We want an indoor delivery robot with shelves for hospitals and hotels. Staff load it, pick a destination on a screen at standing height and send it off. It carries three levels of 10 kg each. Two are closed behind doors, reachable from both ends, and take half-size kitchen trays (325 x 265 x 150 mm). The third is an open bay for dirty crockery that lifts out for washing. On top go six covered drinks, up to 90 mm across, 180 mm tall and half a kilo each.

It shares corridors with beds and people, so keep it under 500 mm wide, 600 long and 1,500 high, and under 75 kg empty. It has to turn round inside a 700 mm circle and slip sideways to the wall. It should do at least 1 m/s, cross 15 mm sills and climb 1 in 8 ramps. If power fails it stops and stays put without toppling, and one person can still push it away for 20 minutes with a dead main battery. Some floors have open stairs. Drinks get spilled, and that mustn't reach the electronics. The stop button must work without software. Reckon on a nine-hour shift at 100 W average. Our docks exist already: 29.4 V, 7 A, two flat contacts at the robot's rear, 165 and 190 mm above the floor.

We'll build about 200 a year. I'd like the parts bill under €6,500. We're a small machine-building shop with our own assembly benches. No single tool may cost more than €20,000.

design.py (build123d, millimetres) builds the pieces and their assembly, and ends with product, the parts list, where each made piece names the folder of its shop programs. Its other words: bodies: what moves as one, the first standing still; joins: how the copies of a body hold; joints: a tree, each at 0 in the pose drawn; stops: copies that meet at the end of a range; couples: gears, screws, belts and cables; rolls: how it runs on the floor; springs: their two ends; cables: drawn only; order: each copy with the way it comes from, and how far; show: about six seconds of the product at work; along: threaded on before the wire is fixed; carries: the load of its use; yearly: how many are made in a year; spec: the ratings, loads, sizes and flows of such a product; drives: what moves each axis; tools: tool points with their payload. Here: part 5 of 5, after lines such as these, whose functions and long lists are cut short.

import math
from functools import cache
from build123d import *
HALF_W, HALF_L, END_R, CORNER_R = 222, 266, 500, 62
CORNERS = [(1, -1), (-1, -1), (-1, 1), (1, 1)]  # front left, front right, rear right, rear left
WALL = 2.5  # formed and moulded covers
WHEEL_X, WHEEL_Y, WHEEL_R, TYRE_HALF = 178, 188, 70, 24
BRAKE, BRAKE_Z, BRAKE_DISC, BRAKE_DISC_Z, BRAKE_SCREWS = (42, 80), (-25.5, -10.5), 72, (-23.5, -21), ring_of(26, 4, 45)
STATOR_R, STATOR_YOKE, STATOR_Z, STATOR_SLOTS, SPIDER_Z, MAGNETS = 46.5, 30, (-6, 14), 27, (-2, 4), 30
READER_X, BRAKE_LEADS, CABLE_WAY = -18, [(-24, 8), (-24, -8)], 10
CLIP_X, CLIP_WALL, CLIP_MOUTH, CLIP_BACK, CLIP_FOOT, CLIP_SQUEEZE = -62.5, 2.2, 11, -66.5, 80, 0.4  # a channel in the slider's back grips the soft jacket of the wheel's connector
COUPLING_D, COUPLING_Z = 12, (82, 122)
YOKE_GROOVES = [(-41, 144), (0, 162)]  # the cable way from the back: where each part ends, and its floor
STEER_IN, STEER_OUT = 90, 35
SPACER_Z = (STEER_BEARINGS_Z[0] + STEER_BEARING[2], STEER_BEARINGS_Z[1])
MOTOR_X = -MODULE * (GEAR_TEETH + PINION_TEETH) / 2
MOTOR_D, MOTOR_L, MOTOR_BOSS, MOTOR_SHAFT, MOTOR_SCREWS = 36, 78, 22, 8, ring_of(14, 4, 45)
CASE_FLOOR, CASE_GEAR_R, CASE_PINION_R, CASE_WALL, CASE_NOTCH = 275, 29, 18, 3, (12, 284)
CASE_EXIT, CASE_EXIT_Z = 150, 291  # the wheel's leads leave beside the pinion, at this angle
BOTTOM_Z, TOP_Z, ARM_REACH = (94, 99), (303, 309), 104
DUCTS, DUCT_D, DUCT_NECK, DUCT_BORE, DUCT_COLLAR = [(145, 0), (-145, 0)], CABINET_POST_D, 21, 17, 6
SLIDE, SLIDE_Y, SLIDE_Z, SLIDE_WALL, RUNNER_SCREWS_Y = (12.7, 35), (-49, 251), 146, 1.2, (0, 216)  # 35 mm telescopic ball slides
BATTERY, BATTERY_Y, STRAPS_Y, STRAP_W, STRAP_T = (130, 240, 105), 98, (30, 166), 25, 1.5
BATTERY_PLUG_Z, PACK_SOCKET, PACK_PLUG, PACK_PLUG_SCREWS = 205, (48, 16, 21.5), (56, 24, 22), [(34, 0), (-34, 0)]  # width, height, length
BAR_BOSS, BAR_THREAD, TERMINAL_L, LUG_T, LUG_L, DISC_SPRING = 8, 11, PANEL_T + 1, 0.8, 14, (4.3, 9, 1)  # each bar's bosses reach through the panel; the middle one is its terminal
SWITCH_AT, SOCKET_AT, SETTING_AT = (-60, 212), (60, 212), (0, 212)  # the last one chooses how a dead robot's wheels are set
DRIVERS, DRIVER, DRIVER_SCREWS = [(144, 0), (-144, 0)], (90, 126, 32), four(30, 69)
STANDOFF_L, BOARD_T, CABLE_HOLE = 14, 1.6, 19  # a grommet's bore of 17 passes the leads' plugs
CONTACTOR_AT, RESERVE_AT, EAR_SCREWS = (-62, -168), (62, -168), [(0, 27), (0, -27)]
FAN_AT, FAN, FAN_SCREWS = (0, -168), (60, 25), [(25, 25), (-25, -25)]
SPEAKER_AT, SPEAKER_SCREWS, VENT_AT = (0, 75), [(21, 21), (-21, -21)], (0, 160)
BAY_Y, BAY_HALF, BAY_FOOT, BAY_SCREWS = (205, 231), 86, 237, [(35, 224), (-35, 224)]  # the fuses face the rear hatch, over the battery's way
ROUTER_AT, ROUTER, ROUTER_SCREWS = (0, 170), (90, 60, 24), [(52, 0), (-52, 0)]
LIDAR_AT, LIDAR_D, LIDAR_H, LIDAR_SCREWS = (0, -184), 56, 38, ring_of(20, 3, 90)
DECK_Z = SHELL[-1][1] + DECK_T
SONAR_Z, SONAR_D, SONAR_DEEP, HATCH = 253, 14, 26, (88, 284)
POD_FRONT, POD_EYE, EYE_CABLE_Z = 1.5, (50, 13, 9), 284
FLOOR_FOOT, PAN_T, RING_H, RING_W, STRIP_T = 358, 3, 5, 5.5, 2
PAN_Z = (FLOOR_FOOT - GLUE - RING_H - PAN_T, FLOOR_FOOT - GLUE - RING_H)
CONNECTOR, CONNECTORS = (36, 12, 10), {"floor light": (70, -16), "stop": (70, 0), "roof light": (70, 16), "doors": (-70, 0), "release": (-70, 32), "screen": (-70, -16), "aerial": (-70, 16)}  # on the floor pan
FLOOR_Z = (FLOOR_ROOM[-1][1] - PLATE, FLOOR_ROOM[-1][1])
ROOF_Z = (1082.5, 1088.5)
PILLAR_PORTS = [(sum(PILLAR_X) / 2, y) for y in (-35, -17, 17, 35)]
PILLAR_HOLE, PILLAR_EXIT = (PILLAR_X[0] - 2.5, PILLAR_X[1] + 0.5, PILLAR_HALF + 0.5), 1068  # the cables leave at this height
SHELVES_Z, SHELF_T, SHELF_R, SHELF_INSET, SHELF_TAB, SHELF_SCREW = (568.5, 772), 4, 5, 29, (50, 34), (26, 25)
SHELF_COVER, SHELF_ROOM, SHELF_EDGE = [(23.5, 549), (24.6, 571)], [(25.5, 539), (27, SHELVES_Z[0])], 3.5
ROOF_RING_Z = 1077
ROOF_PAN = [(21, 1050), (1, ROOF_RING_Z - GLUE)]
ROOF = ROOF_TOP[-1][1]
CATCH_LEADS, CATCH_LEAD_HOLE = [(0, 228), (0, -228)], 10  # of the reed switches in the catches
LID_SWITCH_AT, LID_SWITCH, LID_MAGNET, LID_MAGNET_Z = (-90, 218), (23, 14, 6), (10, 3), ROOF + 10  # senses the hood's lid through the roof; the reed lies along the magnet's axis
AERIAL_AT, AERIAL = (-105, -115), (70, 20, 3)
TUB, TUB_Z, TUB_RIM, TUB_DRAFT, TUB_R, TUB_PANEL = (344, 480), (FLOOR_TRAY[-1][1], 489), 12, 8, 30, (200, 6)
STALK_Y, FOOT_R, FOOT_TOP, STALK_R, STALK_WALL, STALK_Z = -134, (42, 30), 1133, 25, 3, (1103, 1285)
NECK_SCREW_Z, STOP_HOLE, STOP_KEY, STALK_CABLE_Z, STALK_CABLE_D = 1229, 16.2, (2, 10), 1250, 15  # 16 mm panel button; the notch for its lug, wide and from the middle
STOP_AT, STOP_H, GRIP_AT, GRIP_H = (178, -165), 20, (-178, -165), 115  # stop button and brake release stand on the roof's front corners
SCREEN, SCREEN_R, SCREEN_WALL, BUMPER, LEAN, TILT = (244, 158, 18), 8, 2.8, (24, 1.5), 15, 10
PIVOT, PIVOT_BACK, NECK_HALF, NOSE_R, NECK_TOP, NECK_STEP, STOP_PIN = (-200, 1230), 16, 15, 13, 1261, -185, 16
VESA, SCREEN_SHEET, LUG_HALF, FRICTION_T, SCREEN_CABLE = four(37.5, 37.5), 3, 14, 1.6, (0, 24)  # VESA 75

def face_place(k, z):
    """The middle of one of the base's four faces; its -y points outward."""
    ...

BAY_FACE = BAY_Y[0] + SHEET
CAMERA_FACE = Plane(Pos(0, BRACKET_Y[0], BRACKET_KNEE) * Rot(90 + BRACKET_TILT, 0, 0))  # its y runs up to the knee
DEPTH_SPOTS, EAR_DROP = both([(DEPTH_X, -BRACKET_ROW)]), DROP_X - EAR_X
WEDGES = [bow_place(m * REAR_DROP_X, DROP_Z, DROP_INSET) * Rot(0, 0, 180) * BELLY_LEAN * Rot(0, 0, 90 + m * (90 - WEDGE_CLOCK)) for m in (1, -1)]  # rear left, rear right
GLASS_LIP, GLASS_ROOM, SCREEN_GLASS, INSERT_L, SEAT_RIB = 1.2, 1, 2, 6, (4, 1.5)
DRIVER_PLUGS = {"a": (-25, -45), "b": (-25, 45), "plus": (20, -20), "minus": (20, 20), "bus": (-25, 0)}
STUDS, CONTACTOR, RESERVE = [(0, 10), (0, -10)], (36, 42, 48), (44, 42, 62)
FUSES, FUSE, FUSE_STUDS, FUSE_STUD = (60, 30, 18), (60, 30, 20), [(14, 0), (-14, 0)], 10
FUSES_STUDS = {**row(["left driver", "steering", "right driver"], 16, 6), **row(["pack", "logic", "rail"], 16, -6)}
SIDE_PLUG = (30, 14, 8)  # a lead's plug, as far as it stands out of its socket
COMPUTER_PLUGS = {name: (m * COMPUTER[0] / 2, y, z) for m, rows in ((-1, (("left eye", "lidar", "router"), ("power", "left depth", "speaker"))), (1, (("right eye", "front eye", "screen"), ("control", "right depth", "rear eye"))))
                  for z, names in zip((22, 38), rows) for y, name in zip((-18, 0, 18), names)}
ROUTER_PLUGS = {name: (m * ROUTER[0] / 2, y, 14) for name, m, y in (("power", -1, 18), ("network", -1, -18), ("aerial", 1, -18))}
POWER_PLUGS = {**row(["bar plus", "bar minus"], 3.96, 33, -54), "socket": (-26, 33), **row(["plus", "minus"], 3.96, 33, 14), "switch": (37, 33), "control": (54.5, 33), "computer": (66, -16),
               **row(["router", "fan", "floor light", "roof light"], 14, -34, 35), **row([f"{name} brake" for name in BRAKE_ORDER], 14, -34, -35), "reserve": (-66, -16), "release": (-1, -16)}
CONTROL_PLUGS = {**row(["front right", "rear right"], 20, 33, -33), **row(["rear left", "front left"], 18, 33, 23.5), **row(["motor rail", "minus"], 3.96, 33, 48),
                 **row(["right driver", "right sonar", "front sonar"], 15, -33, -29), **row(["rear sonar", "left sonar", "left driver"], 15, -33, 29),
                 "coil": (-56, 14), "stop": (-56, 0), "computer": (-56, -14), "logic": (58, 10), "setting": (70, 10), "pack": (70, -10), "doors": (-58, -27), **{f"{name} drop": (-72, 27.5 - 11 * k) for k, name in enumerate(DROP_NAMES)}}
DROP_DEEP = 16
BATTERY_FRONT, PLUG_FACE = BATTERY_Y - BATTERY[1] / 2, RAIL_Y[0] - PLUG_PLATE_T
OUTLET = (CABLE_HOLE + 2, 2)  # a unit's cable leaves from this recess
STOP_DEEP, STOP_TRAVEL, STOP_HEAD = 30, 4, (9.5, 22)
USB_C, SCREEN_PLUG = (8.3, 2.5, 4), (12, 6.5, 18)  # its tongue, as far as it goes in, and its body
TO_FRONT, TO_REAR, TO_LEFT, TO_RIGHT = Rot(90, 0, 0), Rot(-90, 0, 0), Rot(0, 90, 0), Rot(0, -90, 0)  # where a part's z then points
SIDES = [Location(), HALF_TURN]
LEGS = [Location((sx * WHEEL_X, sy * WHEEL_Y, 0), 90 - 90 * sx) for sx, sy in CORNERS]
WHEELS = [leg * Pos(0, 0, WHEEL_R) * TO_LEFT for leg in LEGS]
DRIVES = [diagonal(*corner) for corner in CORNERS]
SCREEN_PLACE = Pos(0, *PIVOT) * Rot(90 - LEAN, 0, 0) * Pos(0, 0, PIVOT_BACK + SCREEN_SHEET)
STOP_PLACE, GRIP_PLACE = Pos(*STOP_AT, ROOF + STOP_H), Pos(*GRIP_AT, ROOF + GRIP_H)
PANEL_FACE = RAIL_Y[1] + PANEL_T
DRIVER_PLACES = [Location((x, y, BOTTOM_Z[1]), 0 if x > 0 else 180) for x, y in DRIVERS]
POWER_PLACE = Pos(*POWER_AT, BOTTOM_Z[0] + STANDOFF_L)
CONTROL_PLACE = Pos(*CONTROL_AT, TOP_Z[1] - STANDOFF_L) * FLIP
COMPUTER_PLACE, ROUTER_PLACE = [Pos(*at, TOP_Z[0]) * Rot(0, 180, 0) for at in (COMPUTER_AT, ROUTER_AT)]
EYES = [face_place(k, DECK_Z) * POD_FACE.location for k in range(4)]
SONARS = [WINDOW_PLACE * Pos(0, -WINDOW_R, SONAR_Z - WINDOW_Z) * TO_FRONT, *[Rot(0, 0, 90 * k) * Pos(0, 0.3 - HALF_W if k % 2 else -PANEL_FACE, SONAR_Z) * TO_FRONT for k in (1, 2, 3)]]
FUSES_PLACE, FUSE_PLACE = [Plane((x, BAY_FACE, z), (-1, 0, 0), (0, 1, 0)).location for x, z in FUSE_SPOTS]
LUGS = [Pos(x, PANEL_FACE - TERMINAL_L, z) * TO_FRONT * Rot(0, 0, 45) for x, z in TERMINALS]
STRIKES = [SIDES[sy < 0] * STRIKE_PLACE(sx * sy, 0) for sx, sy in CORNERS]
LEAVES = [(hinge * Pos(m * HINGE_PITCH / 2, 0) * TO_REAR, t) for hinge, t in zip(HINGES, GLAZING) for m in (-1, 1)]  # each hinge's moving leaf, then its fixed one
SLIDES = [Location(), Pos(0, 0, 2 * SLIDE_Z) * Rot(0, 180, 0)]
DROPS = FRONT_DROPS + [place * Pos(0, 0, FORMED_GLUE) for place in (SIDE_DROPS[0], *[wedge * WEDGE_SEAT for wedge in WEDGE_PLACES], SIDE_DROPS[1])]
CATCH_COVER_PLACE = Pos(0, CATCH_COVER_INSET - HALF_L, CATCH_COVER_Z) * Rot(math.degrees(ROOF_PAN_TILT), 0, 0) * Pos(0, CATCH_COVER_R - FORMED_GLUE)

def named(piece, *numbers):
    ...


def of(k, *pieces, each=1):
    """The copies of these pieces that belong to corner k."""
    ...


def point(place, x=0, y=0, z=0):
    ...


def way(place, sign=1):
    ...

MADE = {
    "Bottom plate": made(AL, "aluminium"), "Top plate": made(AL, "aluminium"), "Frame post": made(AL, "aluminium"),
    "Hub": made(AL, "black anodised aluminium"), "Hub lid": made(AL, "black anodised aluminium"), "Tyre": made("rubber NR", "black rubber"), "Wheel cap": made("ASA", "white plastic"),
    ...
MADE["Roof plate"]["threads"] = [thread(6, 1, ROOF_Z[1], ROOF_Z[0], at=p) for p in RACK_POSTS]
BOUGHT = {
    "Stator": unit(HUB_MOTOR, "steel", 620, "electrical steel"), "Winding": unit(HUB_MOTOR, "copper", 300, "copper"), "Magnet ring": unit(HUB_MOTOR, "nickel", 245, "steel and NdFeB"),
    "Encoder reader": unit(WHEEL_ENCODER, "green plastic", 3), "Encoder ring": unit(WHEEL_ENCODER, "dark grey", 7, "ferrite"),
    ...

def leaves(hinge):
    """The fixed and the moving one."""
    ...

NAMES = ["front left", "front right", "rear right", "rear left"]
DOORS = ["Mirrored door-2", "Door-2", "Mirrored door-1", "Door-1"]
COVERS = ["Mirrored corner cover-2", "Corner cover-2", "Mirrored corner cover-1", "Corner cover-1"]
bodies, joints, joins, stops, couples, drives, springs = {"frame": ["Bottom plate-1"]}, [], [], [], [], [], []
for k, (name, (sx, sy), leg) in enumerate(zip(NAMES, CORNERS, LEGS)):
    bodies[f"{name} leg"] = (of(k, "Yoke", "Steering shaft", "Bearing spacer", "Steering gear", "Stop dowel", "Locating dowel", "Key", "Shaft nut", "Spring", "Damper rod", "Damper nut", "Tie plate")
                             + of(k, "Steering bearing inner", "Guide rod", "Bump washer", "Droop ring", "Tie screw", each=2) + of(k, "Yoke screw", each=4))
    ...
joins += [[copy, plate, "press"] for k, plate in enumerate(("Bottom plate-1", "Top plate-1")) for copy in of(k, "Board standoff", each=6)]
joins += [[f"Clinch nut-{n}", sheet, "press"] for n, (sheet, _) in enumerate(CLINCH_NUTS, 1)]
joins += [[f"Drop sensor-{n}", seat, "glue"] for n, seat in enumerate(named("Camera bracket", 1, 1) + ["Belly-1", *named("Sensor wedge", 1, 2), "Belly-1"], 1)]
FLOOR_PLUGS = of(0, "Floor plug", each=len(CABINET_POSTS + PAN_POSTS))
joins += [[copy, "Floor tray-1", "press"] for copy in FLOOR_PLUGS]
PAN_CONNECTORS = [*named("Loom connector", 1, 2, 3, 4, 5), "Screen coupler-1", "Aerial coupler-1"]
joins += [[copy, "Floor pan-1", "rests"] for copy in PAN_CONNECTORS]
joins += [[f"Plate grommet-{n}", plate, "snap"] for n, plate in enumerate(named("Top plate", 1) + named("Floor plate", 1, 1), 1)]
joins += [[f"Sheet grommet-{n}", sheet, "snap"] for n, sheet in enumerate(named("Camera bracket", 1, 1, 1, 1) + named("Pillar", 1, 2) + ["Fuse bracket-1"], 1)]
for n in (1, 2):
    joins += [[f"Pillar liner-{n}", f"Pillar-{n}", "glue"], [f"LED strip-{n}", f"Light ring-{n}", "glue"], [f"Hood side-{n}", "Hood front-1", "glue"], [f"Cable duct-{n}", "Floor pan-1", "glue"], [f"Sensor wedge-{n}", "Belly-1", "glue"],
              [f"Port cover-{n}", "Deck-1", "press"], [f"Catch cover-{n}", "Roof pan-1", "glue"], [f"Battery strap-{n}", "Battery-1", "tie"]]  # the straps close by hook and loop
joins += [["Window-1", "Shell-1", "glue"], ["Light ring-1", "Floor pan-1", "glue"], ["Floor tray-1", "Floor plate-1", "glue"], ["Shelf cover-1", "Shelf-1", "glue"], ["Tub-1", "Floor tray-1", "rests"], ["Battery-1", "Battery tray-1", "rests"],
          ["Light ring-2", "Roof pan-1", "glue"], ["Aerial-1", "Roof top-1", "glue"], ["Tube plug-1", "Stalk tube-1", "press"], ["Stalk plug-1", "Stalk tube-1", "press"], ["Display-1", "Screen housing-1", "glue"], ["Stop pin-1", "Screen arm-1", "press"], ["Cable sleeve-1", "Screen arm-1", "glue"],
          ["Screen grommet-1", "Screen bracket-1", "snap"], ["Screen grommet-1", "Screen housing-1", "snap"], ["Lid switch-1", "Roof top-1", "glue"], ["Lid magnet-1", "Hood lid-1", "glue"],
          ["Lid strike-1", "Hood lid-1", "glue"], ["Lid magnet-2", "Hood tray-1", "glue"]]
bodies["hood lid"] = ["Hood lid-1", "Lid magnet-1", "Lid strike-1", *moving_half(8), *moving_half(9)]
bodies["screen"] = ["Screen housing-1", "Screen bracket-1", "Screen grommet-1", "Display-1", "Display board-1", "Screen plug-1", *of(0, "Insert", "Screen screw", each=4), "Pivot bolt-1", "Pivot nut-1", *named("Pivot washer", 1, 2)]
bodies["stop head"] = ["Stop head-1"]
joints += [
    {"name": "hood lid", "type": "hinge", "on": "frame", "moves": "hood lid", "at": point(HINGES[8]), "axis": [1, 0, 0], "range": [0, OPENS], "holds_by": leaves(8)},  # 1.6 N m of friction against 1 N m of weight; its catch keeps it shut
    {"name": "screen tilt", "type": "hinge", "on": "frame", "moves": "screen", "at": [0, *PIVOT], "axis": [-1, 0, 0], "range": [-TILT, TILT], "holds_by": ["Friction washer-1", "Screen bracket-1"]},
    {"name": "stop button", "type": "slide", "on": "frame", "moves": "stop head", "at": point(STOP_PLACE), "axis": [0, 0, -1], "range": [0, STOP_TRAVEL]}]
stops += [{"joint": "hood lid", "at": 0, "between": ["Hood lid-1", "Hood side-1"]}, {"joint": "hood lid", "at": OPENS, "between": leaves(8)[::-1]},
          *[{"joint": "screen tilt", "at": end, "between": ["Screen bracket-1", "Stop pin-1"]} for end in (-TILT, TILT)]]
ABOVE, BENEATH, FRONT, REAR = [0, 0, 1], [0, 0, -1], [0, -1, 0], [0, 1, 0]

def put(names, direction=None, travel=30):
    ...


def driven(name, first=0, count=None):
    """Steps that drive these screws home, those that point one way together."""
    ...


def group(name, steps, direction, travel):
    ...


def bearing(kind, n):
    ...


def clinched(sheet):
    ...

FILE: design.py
def drive_steps(k):
    name, out = NAMES[k], way(WHEELS[k])
    one = lambda piece: f"{piece}-{k + 1}"
    module = [put(one("Steering housing")), put(bearing("Steering", 2 * k + 1), BENEATH), put(one("Bearing spacer"), ABOVE, 90), put(bearing("Steering", 2 * k + 2), ABOVE), put(one("Steering shaft"), BENEATH, 120), put(one("Key"), out, 8),
              *group(f"{name} gear case", [put(one("Gear case")), put(of(k, "Steering motor", "Motor shaft"), BENEATH), *driven("Motor screw", 4 * k, 4), put(one("Pinion"), ABOVE, 35), *driven("Pinion set screw", k, 1)], ABOVE, 110),
              *group(f"{name} steering gear", [put(one("Steering gear")), put(one("Stop dowel"), ABOVE, 15)], ABOVE, 40), put(one("Shaft nut"), ABOVE)]  # 25 N m
    return [*group(f"{name} drive", module, BENEATH, 60), *driven("Steering screw", 2 * k, 2)]


def leg_steps(k):
    name, out, back = NAMES[k], way(WHEELS[k]), way(WHEELS[k], -1)
    one = lambda piece: f"{piece}-{k + 1}"
    core = [put(one("Axle")), put(f"Key-{k + 5}", BENEATH, 8), put(of(k, "Stator", "Winding"), out, 50), put(one("Encoder reader"), out), put(of(k, "Brake body", "Brake disc"), back, 50), *driven("Brake screw", 4 * k, 4)]
    lid = [put(one("Hub lid")), put(bearing("Wheel", 2 * k + 2), out), put(one("Axle seal"), back)]
    wheel = [put(one("Hub")), put(one("Tyre"), back, 60), put(bearing("Wheel", 2 * k + 1), back, 50), put(one("Encoder ring"), back, 50), put(one("Magnet ring"), back, 50),
             *group(f"{name} stator", core, back, 60), *group(f"{name} hub lid", lid, back, 70), *driven("Lid screw", 6 * k, 6), put(one("Wheel cap"), out)]
    slider = [put(one("Slider")), put(named("Guide bush", 4 * k + 1, 4 * k + 3), BENEATH, 20), put(named("Guide bush", 4 * k + 2, 4 * k + 4), ABOVE, 20),
              put(of(k, "Damper body", "Damper rod"), ABOVE, 45), put(one("Spring"), ABOVE, 75)]
    yoke = [put(one("Yoke")), put(one("Locating dowel"), ABOVE, 15), put(of(k, "Guide rod", each=2), BENEATH), put(of(k, "Bump washer", each=2), BENEATH, 100),
            *group(f"{name} slider", slider, BENEATH, 125), put(one("Damper nut"), ABOVE, 40)]
    return [put(COVERS[k], BENEATH, 60), put(of(k, "Cover washer", each=2), BENEATH), *driven("Cover screw", 2 * k, 2), *group(f"{name} yoke", yoke, BENEATH, 80), *driven("Yoke screw", 4 * k, 4),
            *group(f"{name} hub wheel", wheel, out, 110), put(one("Axle clamp"), BENEATH, 35), *driven("Clamp screw", 2 * k, 2), put(one("Wheel connector"), back, 10),  # 4 N m
            put(of(k, "Droop ring", each=2), BENEATH, 10), put(one("Tie plate"), BENEATH, 10), *driven("Tie screw", 2 * k, 2)]


def leaf_steps(n):
    return [put(f"Hinge plate-{n + 1}", way(LEAVES[n][0], -1), 10), *driven("Hinge screw", 2 * n, 2)]


def hinged(moving, fixed, hinges):
    """The lid takes its hinges on the bench, and then the acrylic that it will hang on."""
    steps = [*moving]
    for n in hinges:
        steps += [put(leaves(n), way(LEAVES[2 * n][0])), *leaf_steps(2 * n)]
    return [*steps, put(fixed, way(LEAVES[2 * hinges[0] + 1][0], -1)), *[step for n in hinges for step in leaf_steps(2 * n + 1)]]


def pane_steps(k):
    """A pane takes its hinges on the bench, and is screwed to its pillar through the cabinet's open end."""
    (sx, sy), steps = CORNERS[k], [put(f"Pane-{k + 1}")]
    for n in (2 * k, 2 * k + 1):
        steps += [put(leaves(n), [sx, 0, 0]), *leaf_steps(2 * n + 1)]
    steps.append(put(f"Pane bar-{k + 1}", [-sx, 0, 0]))
    return [*group(f"{NAMES[k]} pane", steps, [0, sy, 0], 260), {"put": of(k, "Pane screw", each=5), "path": [[-40 * sx, 0, 0], [0, 260 * sy, 0]]}]  # 0.8 N m, with no locking patch near the acrylic


def door_steps(k):
    sx, sy = CORNERS[k]
    door = [put(DOORS[k]), put(f"Strike-{k + 1}", way(STRIKES[k] * TO_FRONT)), put(f"Strike washer-{k + 1}", way(STRIKES[k] * TO_REAR)), *driven("Strike screw", k, 1),
            put(named("Hinge plate", 4 * k + 1, 4 * k + 3), [-sx, 0, 0], 10)]
    return [*group(f"{NAMES[k]} door", door, [0, sy, 0], 220), *driven("Hinge screw", 8 * k, 2), *driven("Hinge screw", 8 * k + 4, 2)]


def rail_steps(n):
    steps = [put(f"Battery rail-{n + 1}"), *clinched(f"Battery rail-{n + 1}"), put(of(n, "Slide rail", "Slide middle"), way(SLIDES[n] * TO_RIGHT)), *driven("Slide screw", 2 * n, 2)]
    return group(f"battery rail {n + 1}", steps, ABOVE, 30)


glass, behind = way(SCREEN_PLACE), way(SCREEN_PLACE, -1)
camera_steps = [put("Camera bracket-1"), put(named("Sheet grommet", 1, 2, 3), way(CAMERA_FACE.location, -1), 10), put("Sheet grommet-4", REAR, 10), put(named("Depth camera", 1, 2), way(CAMERA_FACE.location)), *driven("Camera screw"),
                *[put(f"Drop sensor-{n + 1}", way(DROPS[n])) for n in (0, 1)]]
bay_steps = [*group("fuse bracket", [put("Fuse bracket-1"), *clinched("Fuse bracket-1"), put("Sheet grommet-7", REAR, 10), put(named("Lid standoff", 1, 2), REAR, 15)], BENEATH, 30), *driven("Bracket screw", 2, 2),
             put(["Fuse block-1", "Main fuse-1"], REAR, 50), *driven("Fuse screw")]
top_steps = [
    put("Top plate-1"), put(named("Locating dowel", *range(5, 13)), ABOVE, 15), put("Plate grommet-1", BENEATH), put(of(1, "Board standoff", each=6), ABOVE), put("Control board-1", BENEATH), *driven("Board screw", 6, 6), put(["Computer-1", "Router-1"], BENEATH), *driven("Computer screw"),
    put("Lidar-1", ABOVE), *driven("Lidar screw"), put(named("Cabinet post", 1, 2, 3, 4), ABOVE), *driven("Cabinet foot screw"),
    *group("depth cameras", camera_steps, BENEATH, 30), *driven("Bracket screw", 0, 2), *bay_steps, *[step for k in range(4) for step in drive_steps(k)],
    put(named("Girder", 1, 2), BENEATH, 130), *driven("Girder screw"), *driven("Steering screw", 8, 8), *[step for k in range(4) for step in leg_steps(k)]]
battery_steps = [put("Battery tray-1"), *clinched("Battery tray-1"), put("Slide runner-1", [1, 0, 0]), put("Slide runner-2", [-1, 0, 0]), *driven("Slide screw", 4, 4),
                 put("Battery stop-1", ABOVE), *driven("Backstop screw"), put("Battery-1", ABOVE, 120), {"put": named("Battery strap", 1, 2), "in_place": "tied"}]
panel_steps = [put("Service panel-1"), put(named("Charging bar", 1, 2), REAR), put(named("Large washer", 1, 2, 3, 4) + named("Ring lug", 1, 2), FRONT), put(named("Terminal washer", 1, 2), FRONT), *driven("Bar screw"),
               put(["Power switch-1", "Charging socket-1", "Wheel switch-1"], REAR), put(named("Panel nut", 1, 2, 3), FRONT)]

deck_steps = [put("Deck-1"), *[step for k in range(4) for step in group(f"camera pod {k + 1}", [put(f"Camera pod-{k + 1}"), put(f"Upward camera-{k + 1}", way(EYES[k]))], BENEATH, 30)], *driven("Pod screw"), put(named("Pod nut", *range(1, 9)), BENEATH),
              put(named("Blanking plug", 1, 2, 3, 4) + named("Port cover", 1, 2), ABOVE, 10)]
floor_steps = [put("Floor plate-1"), put(named("Plate grommet", 2, 3), BENEATH), put(named("Pillar", 1, 2), ABOVE), *driven("Pillar foot screw"), put(["Pillar liner-1", "Sheet grommet-5"], [-1, 0, 0]), put(["Pillar liner-2", "Sheet grommet-6"], [1, 0, 0])]
pan_steps = [put("Floor pan-1"), put(named("Cable duct", 1, 2), BENEATH), put(named("Pan post", *range(1, 7)), ABOVE), put(named("Large washer", *range(5, 11)), BENEATH), *driven("Pan screw"),
             put("Light ring-1", ABOVE), put("LED strip-1", ABOVE)]
roof_steps = [
    put("Roof plate-1"), put(named("Roof standoff", *range(1, 9)), BENEATH), put("Stalk foot-1", ABOVE), *driven("Stalk screw"), put("Stalk tube-1", ABOVE, 40), *driven("Stalk set screw"),
    put("Roof pan-1", BENEATH, 50), *driven("Roof pan screw"), put(named("Catch", 1, 2), BENEATH), *driven("Catch screw"), *[put(f"Catch cover-{n}", way(side * CATCH_COVER_PLACE * TO_FRONT), 10) for n, side in enumerate(SIDES, 1)]]
screen_steps = [put("Screen housing-1"), put(named("Insert", 1, 2, 3, 4), glass), put(["Display-1", "Display board-1"], glass), put("Screen bracket-1", behind), *driven("Screen screw"), put("Screen grommet-1", behind), put("Screen plug-1", behind)]
order = [
    put("Bottom plate-1"), put(of(0, "Board standoff", each=6), BENEATH), put("Power board-1", ABOVE), *driven("Board screw", 0, 6), *rail_steps(0), *rail_steps(1), *driven("Rail screw"),
    put(["Wheel driver-1", "Wheel driver-2", "Contactor-1", "Reserve battery-1", "Fan-1", "Speaker-1"], ABOVE, 60),
    *driven("Unit screw"), *driven("Fan screw"), *driven("Sensor screw"),
    *group("plug plate", [put("Plug plate-1"), put("Battery plug-1", FRONT), *driven("Plug screw")], ABOVE, 110), *driven("Lock screw", 2, 2), put(named("Frame post", *range(1, 9)), ABOVE), *driven("Post foot screw"),
    *group("top plate", top_steps, ABOVE, 320), *driven("Post head screw"), put("Belly-1", BENEATH, 130), *driven("Belly screw"),
    *[put(f"Sensor wedge-{n + 1}", way(WEDGES[n]), 10) for n in (0, 1)], *[put(f"Drop sensor-{n + 1}", way(DROPS[n])) for n in (2, 3, 4, 5)],
    *group("shell", [put("Shell-1"), put("Window-1", REAR)], ABOVE, 260), *[put(f"Ultrasonic sensor-{k + 1}", way(SONARS[k]), 35) for k in (0, 1, 3)],
    put([*named("Post seal", *range(1, 7)), "Lidar seal-1"], ABOVE, 70), *group("deck", deck_steps, ABOVE, 90), *driven("Deck screw"), *group("battery", battery_steps, REAR, 320),
    *group("service panel", panel_steps, REAR, 40), put("Fuse lid-1", REAR), *driven("Panel screw"), *driven("Lock screw", 0, 2), put("Ultrasonic sensor-3", REAR, 35),
    *group("floor pan", pan_steps, ABOVE, 40), put(PAN_CONNECTORS, ABOVE),
    *group("pillars", floor_steps, ABOVE, 40), *driven("Cabinet head screw"), *driven("Pan post screw"), put("Floor tray-1", ABOVE, 740), put(FLOOR_PLUGS, ABOVE, 10),
    put("Shelf-1", ABOVE, 560), *driven("Shelf screw", 0, 4), put("Shelf cover-1", ABOVE, 550), put("Shelf-2", ABOVE, 360), *driven("Shelf screw", 4, 4), put(named("Shelf rim", 1, 2, 3, 4), ABOVE),
    *group("roof", roof_steps, ABOVE, 60), *driven("Pillar head screw"), *group("roof light", [put("Light ring-2"), put("LED strip-2", ABOVE)], ABOVE, 220), *group("roof top", [put("Roof top-1"), put(["Aerial-1", "Lid switch-1"], BENEATH)], ABOVE, 220),
    *group("screen arm", [put("Screen arm-1"), put("Cable sleeve-1", REAR, 40)], FRONT, 30), put("Arm screw-1", REAR, 75),
    put("Stalk plug-1", REAR, 10), put("Tube plug-1", ABOVE),
    *group("stop button", [put("Stop seat-1"), put(["Stop button-1", "Stop head-1"], ABOVE, 40), put("Stop nut-1", BENEATH, 35)], ABOVE, 40), *driven("Roof post screw", 0, 3),  # seat and grip are bedded in sealant
    *group("release grip", [put("Release grip-1"), put("Release button-1", ABOVE), put("Panel nut-4", BENEATH, 125)], ABOVE, 40), *driven("Roof post screw", 3, 3),
    *group("screen", screen_steps, FRONT, 70), put(named("Friction washer", 1, 2), BENEATH), put("Pivot washer-1", [1, 0, 0]), *driven("Pivot bolt"),
    put("Pivot washer-2", [-1, 0, 0]), put("Pivot nut-1", [-1, 0, 0]), put("Stop pin-1", [1, 0, 0], 50),
    *group("hood tray", [put("Hood tray-1"), *clinched("Hood tray-1"), put("Lid magnet-2", ABOVE, 10)], ABOVE, 30), put(named("Rack post", *range(1, 7)), ABOVE), put("Rack plate-1", ABOVE), *driven("Rack screw"),
    put("Hood side-1", [1, 0, 0]), put("Hood side-2", [-1, 0, 0]), *driven("Hood screw"), *group("hood lid", hinged([put("Hood lid-1"), put(["Lid magnet-1", "Lid strike-1"], FRONT, 10)], "Hood front-1", (8, 9)), ABOVE, 250),
    *[step for steps in (pane_steps, door_steps) for k in range(4) for step in steps(k)], {"put": ["Tub-1"], "path": [[0, 0, 10], [0, -520, 0]]}]

# Supply
#   Pack rail    25.2 V, 80 A from the battery, through the 60 A main fuse to the contactor and the fuse block; 10 mm2. Every thinner lead starts at a fuse of that block.
#   Motor rail   25.2 V behind the contactor: two wheel drivers with their four brakes (30 A fuses, 4 mm2), and the four steering motors (10 A fuse, 1.5 mm2, 2.5 A peak each).
#   Logic rail   25.2 V (10 A fuse, 1.5 mm2), then a 5 A fuse and the power switch on the power board: computer, 12 V converter, control board and the reserve's charger, 3.3 A in all.
#                The boards' fuses on this rail reset themselves; those that are changed by hand lie behind the fuse lid.
#   Computer     on the logic rail, 4 A fuse: 25 W, and 23 W for what its ports feed: display 8, lidar 2, depth cameras 4, upward cameras 4, speaker 5.
#   12 V, 3 A    router 4 W, two LED strips of 6 W, fan 2 W.
#   5 V, 1 A     on the control board: its controller, four ultrasonic sensors (RS485), six drop sensors.
#   Reserve      25.2 V, 3 A from a battery of its own, for a dead robot alone: the four brake coils take 1.3 A and the control board 0.2 A, so it lasts half an hour. Its lead has three cores: charge, minus, out.
#                It also feeds the steering motors, one at a time and only while the brakes are closed, 2.5 A at most. The board wakes when the grip's button is pressed, and switches itself off five minutes after the last time.
#   Charging     29.4 V, 7 A from the two bars or the socket; 1.5 mm2. Each has its own fuse and ideal diode, so the bars are dead off the dock, and its own sense line:
#                the controller knows when it has docked, and does not drive with the cord in. The pack reports current and temperature on CAN.
# Drives
#   Each hub motor: three phase leads of 1.5 mm2 and one lead for encoder and brake, potted in the axle's slot and bore, to a connector on the slider. From there they rise in a free bow,
#   which takes the stroke, to the yoke, where they are tied; they twist in the hollow shaft, and end in the wheel driver's screw terminals.
#   There each brake's pair runs on to the power board, with the driver's brake output: one diode leads that output to the coil, another the release button's line.
#   Springs apply the four brakes whenever their current fails: 16 N m stop the laden robot at 0.24 g and hold it on 10 degrees. Such a stop takes 9 of the 13 mm of bump, and with the dampers
#   no wheel bears less than 25 N, empty or laden. The drivers brake on a ramp, at 0.25 g at most whatever the load.
#   The release button in the grip works only while it is held. One contact feeds the coils from the reserve, past pack, fuses, power switch and stop button, so that a dead robot can be pushed; the other opens the torque-off line.
#   A changeover relay on the control board puts the steering motors on the reserve when the pack is dead. Its coil hangs on the torque-off line, so the stop button and the held grip both drop it, without software.
#   The wheel switch at the rear tells the controller how to set a dead robot's wheels: straight ahead, or for turning on the spot.
#   Each steering motor has its own driver and encoder: one cable with the motor rail and CAN from the control board. The wheel drivers are on the same bus, and brake if it falls silent.
#   Stop button: one contact feeds the contactor's coil, the other the drivers' torque-off inputs; either applies the brakes at once, without software. The controller compares both and the motor rail.
#   The reed switches of the four doors and the hood's lid lie in one loop to the controller, which does not drive while it is open.
#   The six drop beams meet the floor outside the wheels' tracks. At any slant of an edge they give 570 of warning ahead, where a stop from 1.3 m/s takes 480;
#   they give 220 backward and 120 sideways, where the robot goes 0.3 m/s at most, slantwise too, and stops in 50.
#   On each board, plugs that fit each other's sockets have one pin-out; the others differ in series (JST VH, XH, XA, PH) or pin count.
# The leads are tied in looms to the frame; ties and the plugs on the boards are left out

def lead(d, colour, *corners):
    """A cable in straight runs with round bends. A corner is x, y, z and, if it is not the frame, the body that carries it."""
    spots, carriers = [Vector(*c[:3]) for c in corners], [c[3] if len(c) > 3 else "frame" for c in corners]
    ways = [(b - a).normalized() for a, b in zip(spots, spots[1:])]
    through = [(carriers[0], spots[0], ways[0])]
    for body, spot, before, after in zip(carriers[1:], spots[1:], ways, ways[1:]):
        tangent = BEND * d * math.tan(math.radians(before.get_angle(after)) / 2)
        through += [(body, spot - before * tangent, before), (body, spot + after * tangent, after)][:1 + (tangent > 0.01)]
    through.append((carriers[-1], spots[-1], ways[-1]))
    return {"d": d, "finish": f"{colour} rubber", "through": [[body, [round(v, 2) for v in spot], [round(v, 3) + 0.0 for v in heading]] for body, spot, heading in through]}


def pair(colours, start, end, *corners):
    """Two thin wires side by side. start and end: x and y from the middle of the two terminals there to the first wire's."""
    aside = [(*start, 0), (*start, 0.75), *[(0, 0.75, 0.75)] * (len(corners) - 4), (*end, 0.75), (*end, 0)]
    return [lead(1.4, colour, *[tuple(Vector(corner) + Vector(step) * hand) for corner, step in zip(corners, aside)]) for colour, hand in zip(colours, (1, -1))]


def via(plug, z):
    """Straight out of a plug that faces up or down, to the height z."""
    return [plug, (*plug[:2], z)]


def into(plug, z):
    return via(plug, z)[::-1]


def hop(a, b, z):
    return [*via(a, z), *into(b, z)]


def beside(offset, *corners):
    """The corners of a lead that keeps this offset from the line through those given."""
    spots = [Vector(corner) for corner in corners]
    ways = [(b - a).normalized() for a, b in zip(spots, spots[1:])]
    moved = [spots[0] + Vector(offset)]
    for spot, before, after in zip(spots[1:], ways, ways[1:] + ways[-1:]):
        moved.append(moved[-1] + before * ((spot - moved[-1]).dot(before + after) / before.dot(before + after)))
    return moved


def wheel_plug(k):
    sx, sy = CORNERS[k]
    return drivers[sx < 0]["a" if sx * sy < 0 else "b"]


def wheel_leads(k, d, colour, aside, inward):
    """One of a wheel's leads on each side of its connector; aside and inward are its place in the bundle."""
    leg, slider, plug = LEGS[k], f"{NAMES[k]} slider", wheel_plug(k)
    carried = lambda body, corners: lead(d, colour, *[(*point(leg, *corner), body) for corner in corners])
    axle = beside((-inward, aside, 0), (-6.2, 0, WHEEL_R + STATOR_YOKE + 3), (-6.2, 0, WHEEL_R), (CLIP_X, 0, WHEEL_R), (CLIP_X, 0, COUPLING_Z[0]))
    if inward < 0:  # encoder and brake
        axle[:2] = [(SPIDER_Z[1], 0, WHEEL_R - READER_X), (-5.6, 0, WHEEL_R - READER_X), (-11, 0, WHEEL_R + inward)]
    over, top, notch = YOKE_GROOVES[1][1] + 4.8, TOP_Z[0] - 5.5, DRIVES[k] * Rot(0, 0, CASE_EXIT)
    frame = beside(Vector(point(notch, inward, aside)) - notch.position, point(notch, z=CASE_FLOOR), point(notch, z=top), point(notch, 62, 0, top), point(notch, 62, 0, 222), *into(plug, 222))
    runs = [carried(slider, beside((inward, aside, 0), *via((CLIP_X, 0, COUPLING_Z[1]), COUPLING_Z[1] + 2))),
            carried(f"{NAMES[k]} leg", beside((0, aside, -inward), (-34, 0, over), (0, 0, over), (0, 0, SPACER_Z[0]))), lead(d, colour, *map(tuple, frame))]
    return [carried(slider, axle), {**runs[0], "through": [spot for run in runs for spot in run["through"]]}]


def from_side(place, x, y, z):
    """Out of a plug in a unit's side face, and down to the leads' level over the battery."""
    end, lane = [x + math.copysign(SIDE_PLUG[0] + reach, x) for reach in (0, 19 if 20 < z < 30 else 13)]
    return [point(place, end, y, z), *via(point(place, lane, y, z), UNDER_COMPUTER)]


def on_pan(name, reach):
    """On the axis of a connector, so far toward its duct."""
    x, y = CONNECTORS[name]
    return x + math.copysign(1, x) * reach, y, PAN_Z[1] + CONNECTOR[2] / 2


def to_pan(name, y, z):
    """From the height z in the base through a duct to a connector."""
    duct, over = math.copysign(DUCTS[0][0], CONNECTORS[name][0]), FLOOR_Z[0] - 5
    return [(duct, y, z), (duct, y, over), (0.85 * duct, y, over), on_pan(name, CONNECTOR[0] / 2 + 10), on_pan(name, CONNECTOR[0] / 2)]


def riser(name, y):
    """From a connector round a slack loop and up a pillar, into the roof."""
    (x, start, z), side = on_pan(name, -CONNECTOR[0] / 2), math.copysign(1, CONNECTORS[name][0])
    back, far, pillar = side * 25 + side * start / 2, 130 - start / 2, side * PILLAR_PORTS[0][0]
    return [(x, start, z), (back, start, z), (back, far, z), (side * 170, far, z), (side * 170, y, z), (pillar, y, z), (pillar, y, PILLAR_EXIT), (side * 165, y, PILLAR_EXIT)]


def from_bay(terminal):
    """Forward from a fuse's terminal, under the router, and down between battery and computer."""
    return [terminal, (terminal[0], ROUTER_AT[1] - 5, terminal[2]), (terminal[0], ROUTER_AT[1] - 45, OVER_BATTERY)]


def from_lug(place, *rest):
    return [point(place, LUG_L, 0, 2), *from_panel(*point(place, LUG_L + 10, 0, 2), *rest)]


def from_panel(x, y, z, run, plug, over):
    """Along the battery to a board, with a loop over the rail that lets the service panel be laid aside."""
    behind, side = BATTERY_FRONT + BATTERY[1] + 5, math.copysign(1, run)
    loop = [(run, 70, over), (side * 158, 35, over), (side * 92, 0, over), (side * 92, SLIDE_Y[0] - 5, over)]
    return [(x, y, z), (x, behind, z), (run, behind, over), *loop, *into(plug, over)]


TO_SCREEN = [(-11, STALK_Y + 10, PILLAR_EXIT), (-11, STALK_Y + 10, STALK_CABLE_Z), (0, STALK_Y - 16, STALK_CABLE_Z), (0, NECK_STEP + 6, STALK_CABLE_Z),
             *[(*point(SCREEN_PLACE, *SCREEN_CABLE, INSERT_L - SCREEN_PLUG[2] - back), "screen") for back in (6, 0)]]
WHEEL_LEADS = [(2.4, "yellow", -2.4, 1.3), (2.4, "green", 0, 1.3), (2.4, "blue", 2.4, 1.3), (4, "black", 0, -1.9)]
BEND, UNDER_COMPUTER, OVER_BATTERY, HIGH, SUPPLY = 3.1, 241, 247, 264, ("red", "black")
PIN_X, PIN_Y, VH_PIN_X, TAG_X, TAG_Y = (-1.25, 0), (0, 1.25), (-1.98, 0), (-3, 0), (0, 3)  # pins of a JST XH plug, of a VH plug; solder tags
power = {name: point(POWER_PLACE, *spot, BOARD_T) for name, spot in POWER_PLUGS.items()}
control = {name: point(CONTROL_PLACE, *spot, BOARD_T) for name, spot in CONTROL_PLUGS.items()}
computer = {name: from_side(COMPUTER_PLACE, *spot) for name, spot in COMPUTER_PLUGS.items()}
router = {name: from_side(ROUTER_PLACE, *spot) for name, spot in ROUTER_PLUGS.items()}
drivers = [{name: point(place, *spot, DRIVER[2] + 9) for name, spot in DRIVER_PLUGS.items()} for place in DRIVER_PLACES]
fuse_out, fuse_in = [point(FUSE_PLACE, *spot, -FUSE_STUD) for spot in FUSE_STUDS]
fuses = {name: point(FUSES_PLACE, *spot, -FUSE_STUD) for name, spot in FUSES_STUDS.items()}
rail, contactor_in = [point(Pos(*CONTACTOR_AT, BOTTOM_Z[1]), *spot, CONTACTOR[2] + 9) for spot in STUDS]
pack = lambda x, y: [(x, PLUG_FACE - PACK_PLUG[2], BATTERY_PLUG_Z), (x, y, BATTERY_PLUG_Z)]
cables = [
    lead(6, "red", *pack(16, -78), (16, -78, OVER_BATTERY), (fuse_in[0], 0, OVER_BATTERY), *from_bay(fuse_in)[::-1]), lead(6, "red", *from_bay(fuse_out), (fuse_out[0], -40, OVER_BATTERY), *into(contactor_in, OVER_BATTERY)),
    lead(6, "red", *from_bay(fuse_out)[:2], *from_bay(fuses["pack"])[1::-1]), lead(6, "red", *via(rail, OVER_BATTERY), *from_bay(fuses["rail"])[::-1]),
    *[lead(4.5, "red", *from_bay(fuses[f"{side} driver"]), *into(driver["plus"], OVER_BATTERY)) for side, driver in zip(("left", "right"), drivers)],
    lead(3, "red", *from_bay(fuses["steering"]), *into(control["motor rail"], OVER_BATTERY)), lead(3, "red", *from_bay(fuses["logic"]), *into((power["plus"][0], -84, 160), OVER_BATTERY), *into(power["plus"], 160)),
    lead(4.5, "black", *pack(-4, -80), (110, -65, BATTERY_PLUG_Z), *into(drivers[0]["minus"], BATTERY_PLUG_Z)), lead(4.5, "black", *pack(-20, -80), *into(drivers[1]["minus"], BATTERY_PLUG_Z)),
    lead(3, "black", *pack(-10, -90), *into(control["minus"], BATTERY_PLUG_Z)), lead(3, "black", *pack(-15, -90), (-15, -90, 182), *into(power["minus"], 182)), lead(2.5, "blue", *pack(23, -68), *into(control["pack"], BATTERY_PLUG_Z)),
    lead(3, "red", *from_lug(LUGS[1], 74, power["bar plus"], 182)), lead(3, "black", *from_lug(LUGS[0], 74, power["bar minus"], 172)),
    *[lead(3, colour, *from_panel(SOCKET_AT[0] - m * TAG_X[0], PANEL_FACE - 14, SOCKET_AT[1], run, tuple(Vector(power["socket"]) + Vector(VH_PIN_X) * m), over))
      for colour, m, run, over in zip(SUPPLY, (1, -1), (80, 74), (190.5, 187))],
    lead(3, "grey", *from_panel(SWITCH_AT[0], PANEL_FACE - 22, SWITCH_AT[1], -80, power["switch"], 177)),
    lead(3, "grey", *from_panel(SETTING_AT[0], PANEL_FACE - 22, SETTING_AT[1], 80, control["setting"], 177)),
    lead(2.5, "grey", *via(power["release"], 256), *to_pan("release", 7, 256)), lead(2.5, "grey", *riser("release", -7), *into(point(GRIP_PLACE, z=-22), PILLAR_EXIT)),
    lead(3, "grey", *hop((*RESERVE_AT, BOTTOM_Z[1] + RESERVE[2] + 9), power["reserve"], 195)),
    lead(4, "grey", *hop(power["control"], control["logic"], 190)), lead(3, "grey", *via(power["computer"], UNDER_COMPUTER), *computer["power"][::-1]), lead(3, "grey", *via(power["router"], UNDER_COMPUTER), *router["power"][::-1]),
    *pair(SUPPLY, TAG_Y, PIN_X, *hop((FAN_AT[0] + 27, FAN_AT[1] + 17, BOTTOM_Z[1] + FAN[1]), power["fan"], 145)),
    *pair(SUPPLY, TAG_Y, PIN_Y, *hop((CONTACTOR_AT[0] - 12, CONTACTOR_AT[1], BOTTOM_Z[1] + CONTACTOR[2]), control["coil"], 250)),
    lead(3, "blue", *computer["control"], *into(control["computer"], UNDER_COMPUTER)), lead(3, "blue", *computer["router"], *router["network"][::-1]),
    lead(3, "blue", *via((*LIDAR_AT, TOP_Z[1] + OUTLET[1]), UNDER_COMPUTER), *computer["lidar"][::-1]),
    *pair(SUPPLY, TAG_X, PIN_Y, (0, SPEAKER_AT[1] - 13.3, 115), (0, 30, 115), (52, -40, 115), (52, -40, UNDER_COMPUTER), *computer["speaker"][::-1]),
    *pair(SUPPLY, PIN_X, PIN_Y, *via(power["floor light"], 275), *to_pan("floor light", -5, 275)), *pair(SUPPLY, PIN_X, PIN_Y, *via(power["roof light"], 280), *to_pan("roof light", 5, 280)),
    *pair(SUPPLY, PIN_Y, TAG_Y, on_pan("floor light", -CONNECTOR[0] / 2), on_pan("floor light", -35), (35, -45, PAN_Z[1] + RING_H / 2), (HALF_W - RING_W - STRIP_T, -45, PAN_Z[1] + RING_H / 2)),
    *pair(SUPPLY, PIN_Y, TAG_Y, *riser("roof light", 4.5), (165, 85, PILLAR_EXIT), (HALF_W - RING_W - STRIP_T, 85, ROOF_RING_Z + RING_H / 2)),
    lead(4, "blue", *computer["screen"], *to_pan("screen", -4, UNDER_COMPUTER)), lead(4, "blue", *riser("screen", -4), *TO_SCREEN),
    lead(3, "black", *router["aerial"], *to_pan("aerial", 4, UNDER_COMPUTER)), lead(3, "black", *riser("aerial", 4), *into((*AERIAL_AT, ROOF_Z[1] - AERIAL[2]), PILLAR_EXIT))]
for m, colours in ((1, ("yellow", "white")), (-1, ("orange", "brown"))):  # the stop button's two contacts
    shift = lambda spot, y: (spot[0], spot[1] + m * y, spot[2])
    cables += [*pair(colours, PIN_Y, PIN_Y, *via(shift(control["stop"], 2.5), HIGH), *[shift(spot, 1.5 + (n > 2)) for n, spot in enumerate(to_pan("stop", 0, HIGH))]),
               *pair(colours, PIN_Y, TAG_Y, *[shift(spot, 2.5 - (n > 1)) for n, spot in enumerate(riser("stop", -1.5)[:-1])], (165 - 1.5 * m, 1.5 * m - 1.5, PILLAR_EXIT),
                     *into((STOP_AT[0] - 3 * m, STOP_AT[1], ROOF + STOP_H - STOP_DEEP), PILLAR_EXIT))]
rear_catch, front_catch = [[(x + m * 1.5, y, ROOF_PAN[0][1]) for m in (-1, 1)] for x, y in CATCH_LEADS]
lid_switch = [(LID_SWITCH_AT[0], LID_SWITCH_AT[1] + m * 6, ROOF_Z[1] - LID_SWITCH[2]) for m in (-1, 1)]
cables += [*pair(("green", "white"), PIN_Y, PIN_Y, *via(control["doors"], HIGH), *to_pan("doors", 0, HIGH)),  # the loop through the doors' and the lid's switches
           *[lead(1.4, colour, *[(x, y + aside, z) for x, y, z in riser("doors", 0)], *into(end, PILLAR_EXIT)) for colour, aside, end in (("green", -1, front_catch[0]), ("white", 1, lid_switch[0]))],
           lead(1.4, "green", *hop(front_catch[1], rear_catch[1], PILLAR_EXIT)), lead(1.4, "green", *via(rear_catch[0], PILLAR_EXIT), (-20, 210, PILLAR_EXIT), *into(lid_switch[1], PILLAR_EXIT))]
for side, driver, m, spot, front, flank, rear in zip(("left", "right"), drivers, (1, -1), DEPTH_SPOTS, DROPS, DROPS[2::3], DROPS[3:5]):
    behind_ear, under_side, under_tray = point(front, z=-48), point(flank, z=-DROP_DEEP - 8), point(rear, z=-DROP_DEEP - 12)
    cables += [lead(3, "blue", *hop(driver["bus"], control[f"{side} driver"], HIGH)),
               lead(3, "blue", *[point(CAMERA_FACE.location, *spot, z) for z in (OUTLET[1], -20)], *computer[f"{side} depth"][::-1]),
               lead(2.5, "blue", point(front, z=-DROP_DEEP), behind_ear, *into(control[f"front {side} drop"], behind_ear[2])),
               lead(2.5, "blue", point(flank, z=-DROP_DEEP), *via(under_side, 158), (m * 110, -70, 158), *into(control[f"{side} drop"], 158)),
               lead(2.5, "blue", point(rear, z=-DROP_DEEP), under_tray, (m * 45, 120, under_tray[2]), *via((m * 45, -40, under_tray[2]), HIGH), *into(control[f"rear {side} drop"], HIGH))]
for k, side in enumerate(("front", "left", "rear", "right")):
    face, sonar = face_place(k, DECK_Z), [point(SONARS[k], z=-depth) for depth in (SONAR_DEEP, 65)]
    eye = [point(face, 0, depth, z - DECK_Z) for depth, z in ((DECK_Z - EYE_CABLE_Z, EYE_CABLE_Z), (58, EYE_CABLE_Z), (58, UNDER_COMPUTER))]
    if side == "rear":  # both pass the fuse bracket's grommet
        sonar, eye[1:] = from_bay(sonar[0]), [(0, BAY_FACE + 10, SONAR_Z + 5), *from_bay((0, BAY_Y[0] - 10, SONAR_Z + 5))[1:]]
    cables += [lead(2.5, "blue", *sonar, *into(control[f"{side} sonar"], sonar[-1][2])), lead(2.5, "blue", point(EYES[k], z=-POD_EYE[2]), *eye, *computer[f"{side} eye"][::-1])]
for k, (name, wheel, drive) in enumerate(zip(NAMES, WHEELS, DRIVES)):
    cables += [cable for wire in WHEEL_LEADS for cable in wheel_leads(k, *wire)]
    cables += [lead(1.4, colour, *[(*point(wheel, *spot, z), f"{name} slider") for z in (BRAKE_Z[1], SPIDER_Z[1])]) for colour, spot in zip(SUPPLY, BRAKE_LEADS)]
    cables.append(lead(2.5, "grey", *via(wheel_plug(k), 180), (wheel_plug(k)[0], -70, 180), *into(power[f"{name} brake"], 180)))
    cables.append(lead(4, "grey", point(drive, MOTOR_X - MOTOR_D / 2, 0, 198), point(drive, -112, 0, 198), point(drive, -112, 0, 245), *into(control[name], 245)))

steer = lambda angle: {f"{name} steering": angle for name in NAMES}

product = {
    "name": "Four-wheel-steered delivery robot",
    "yearly": 200,
    "pieces": {**{name: {"folder": name.lower().replace(" ", "_"), **entry} for name, entry in MADE.items()}, **BOUGHT},
    "bodies": bodies, "joins": joins, "joints": joints, "stops": stops, "couples": couples, "springs": springs, "drives": drives, "cables": cables, "order": order,
    "rolls": {"along": [0, -1, 0], "wheels": [[f"{name} wheel", f"Tyre-{k + 1}"] for k, name in enumerate(NAMES)]},
    "tools": [{"on": "Shelf-2", "at": [0, 0, SHELVES_Z[1]], "payload_kg": 10}, {"on": "Shelf cover-1", "at": [0, 0, SHELF_COVER[-1][1]], "payload_kg": 10}, {"on": "Tub-1", "at": [0, 0, TUB_Z[0] + WALL], "payload_kg": 10}],
    "carries": [{"on": [copy], "newtons": 100} for copy in ("Shelf-2", "Shelf cover-1", "Tub-1")] + [{"on": ["Hood tray-1"], "newtons": 30}],
    "show": [
        {"move": {"roll": 500}, "seconds": 1.2},
        {"move": steer(46), "seconds": 0.4}, {"move": steer(STEER_IN), "seconds": 0.4}, {"move": steer(-STEER_OUT), "seconds": 0.8},
        {"light": True, "seconds": 0.3},
        {"move": {"front left door": 100, "front right door": 100, "hood lid": 110, "screen tilt": TILT}, "seconds": 1.2},
        {"move": {"front left door": 0, "front right door": 0, "hood lid": 0, "screen tilt": 0}, "seconds": 1},
        {"move": steer(0), "seconds": 0.3}, {"move": {"roll": 0}, "seconds": 1.2}],
    "spec": {"grams": 59000, "size": [448, 536, 1333], "volts": 25.2, "watts": 100, "run_hours": 9},
}
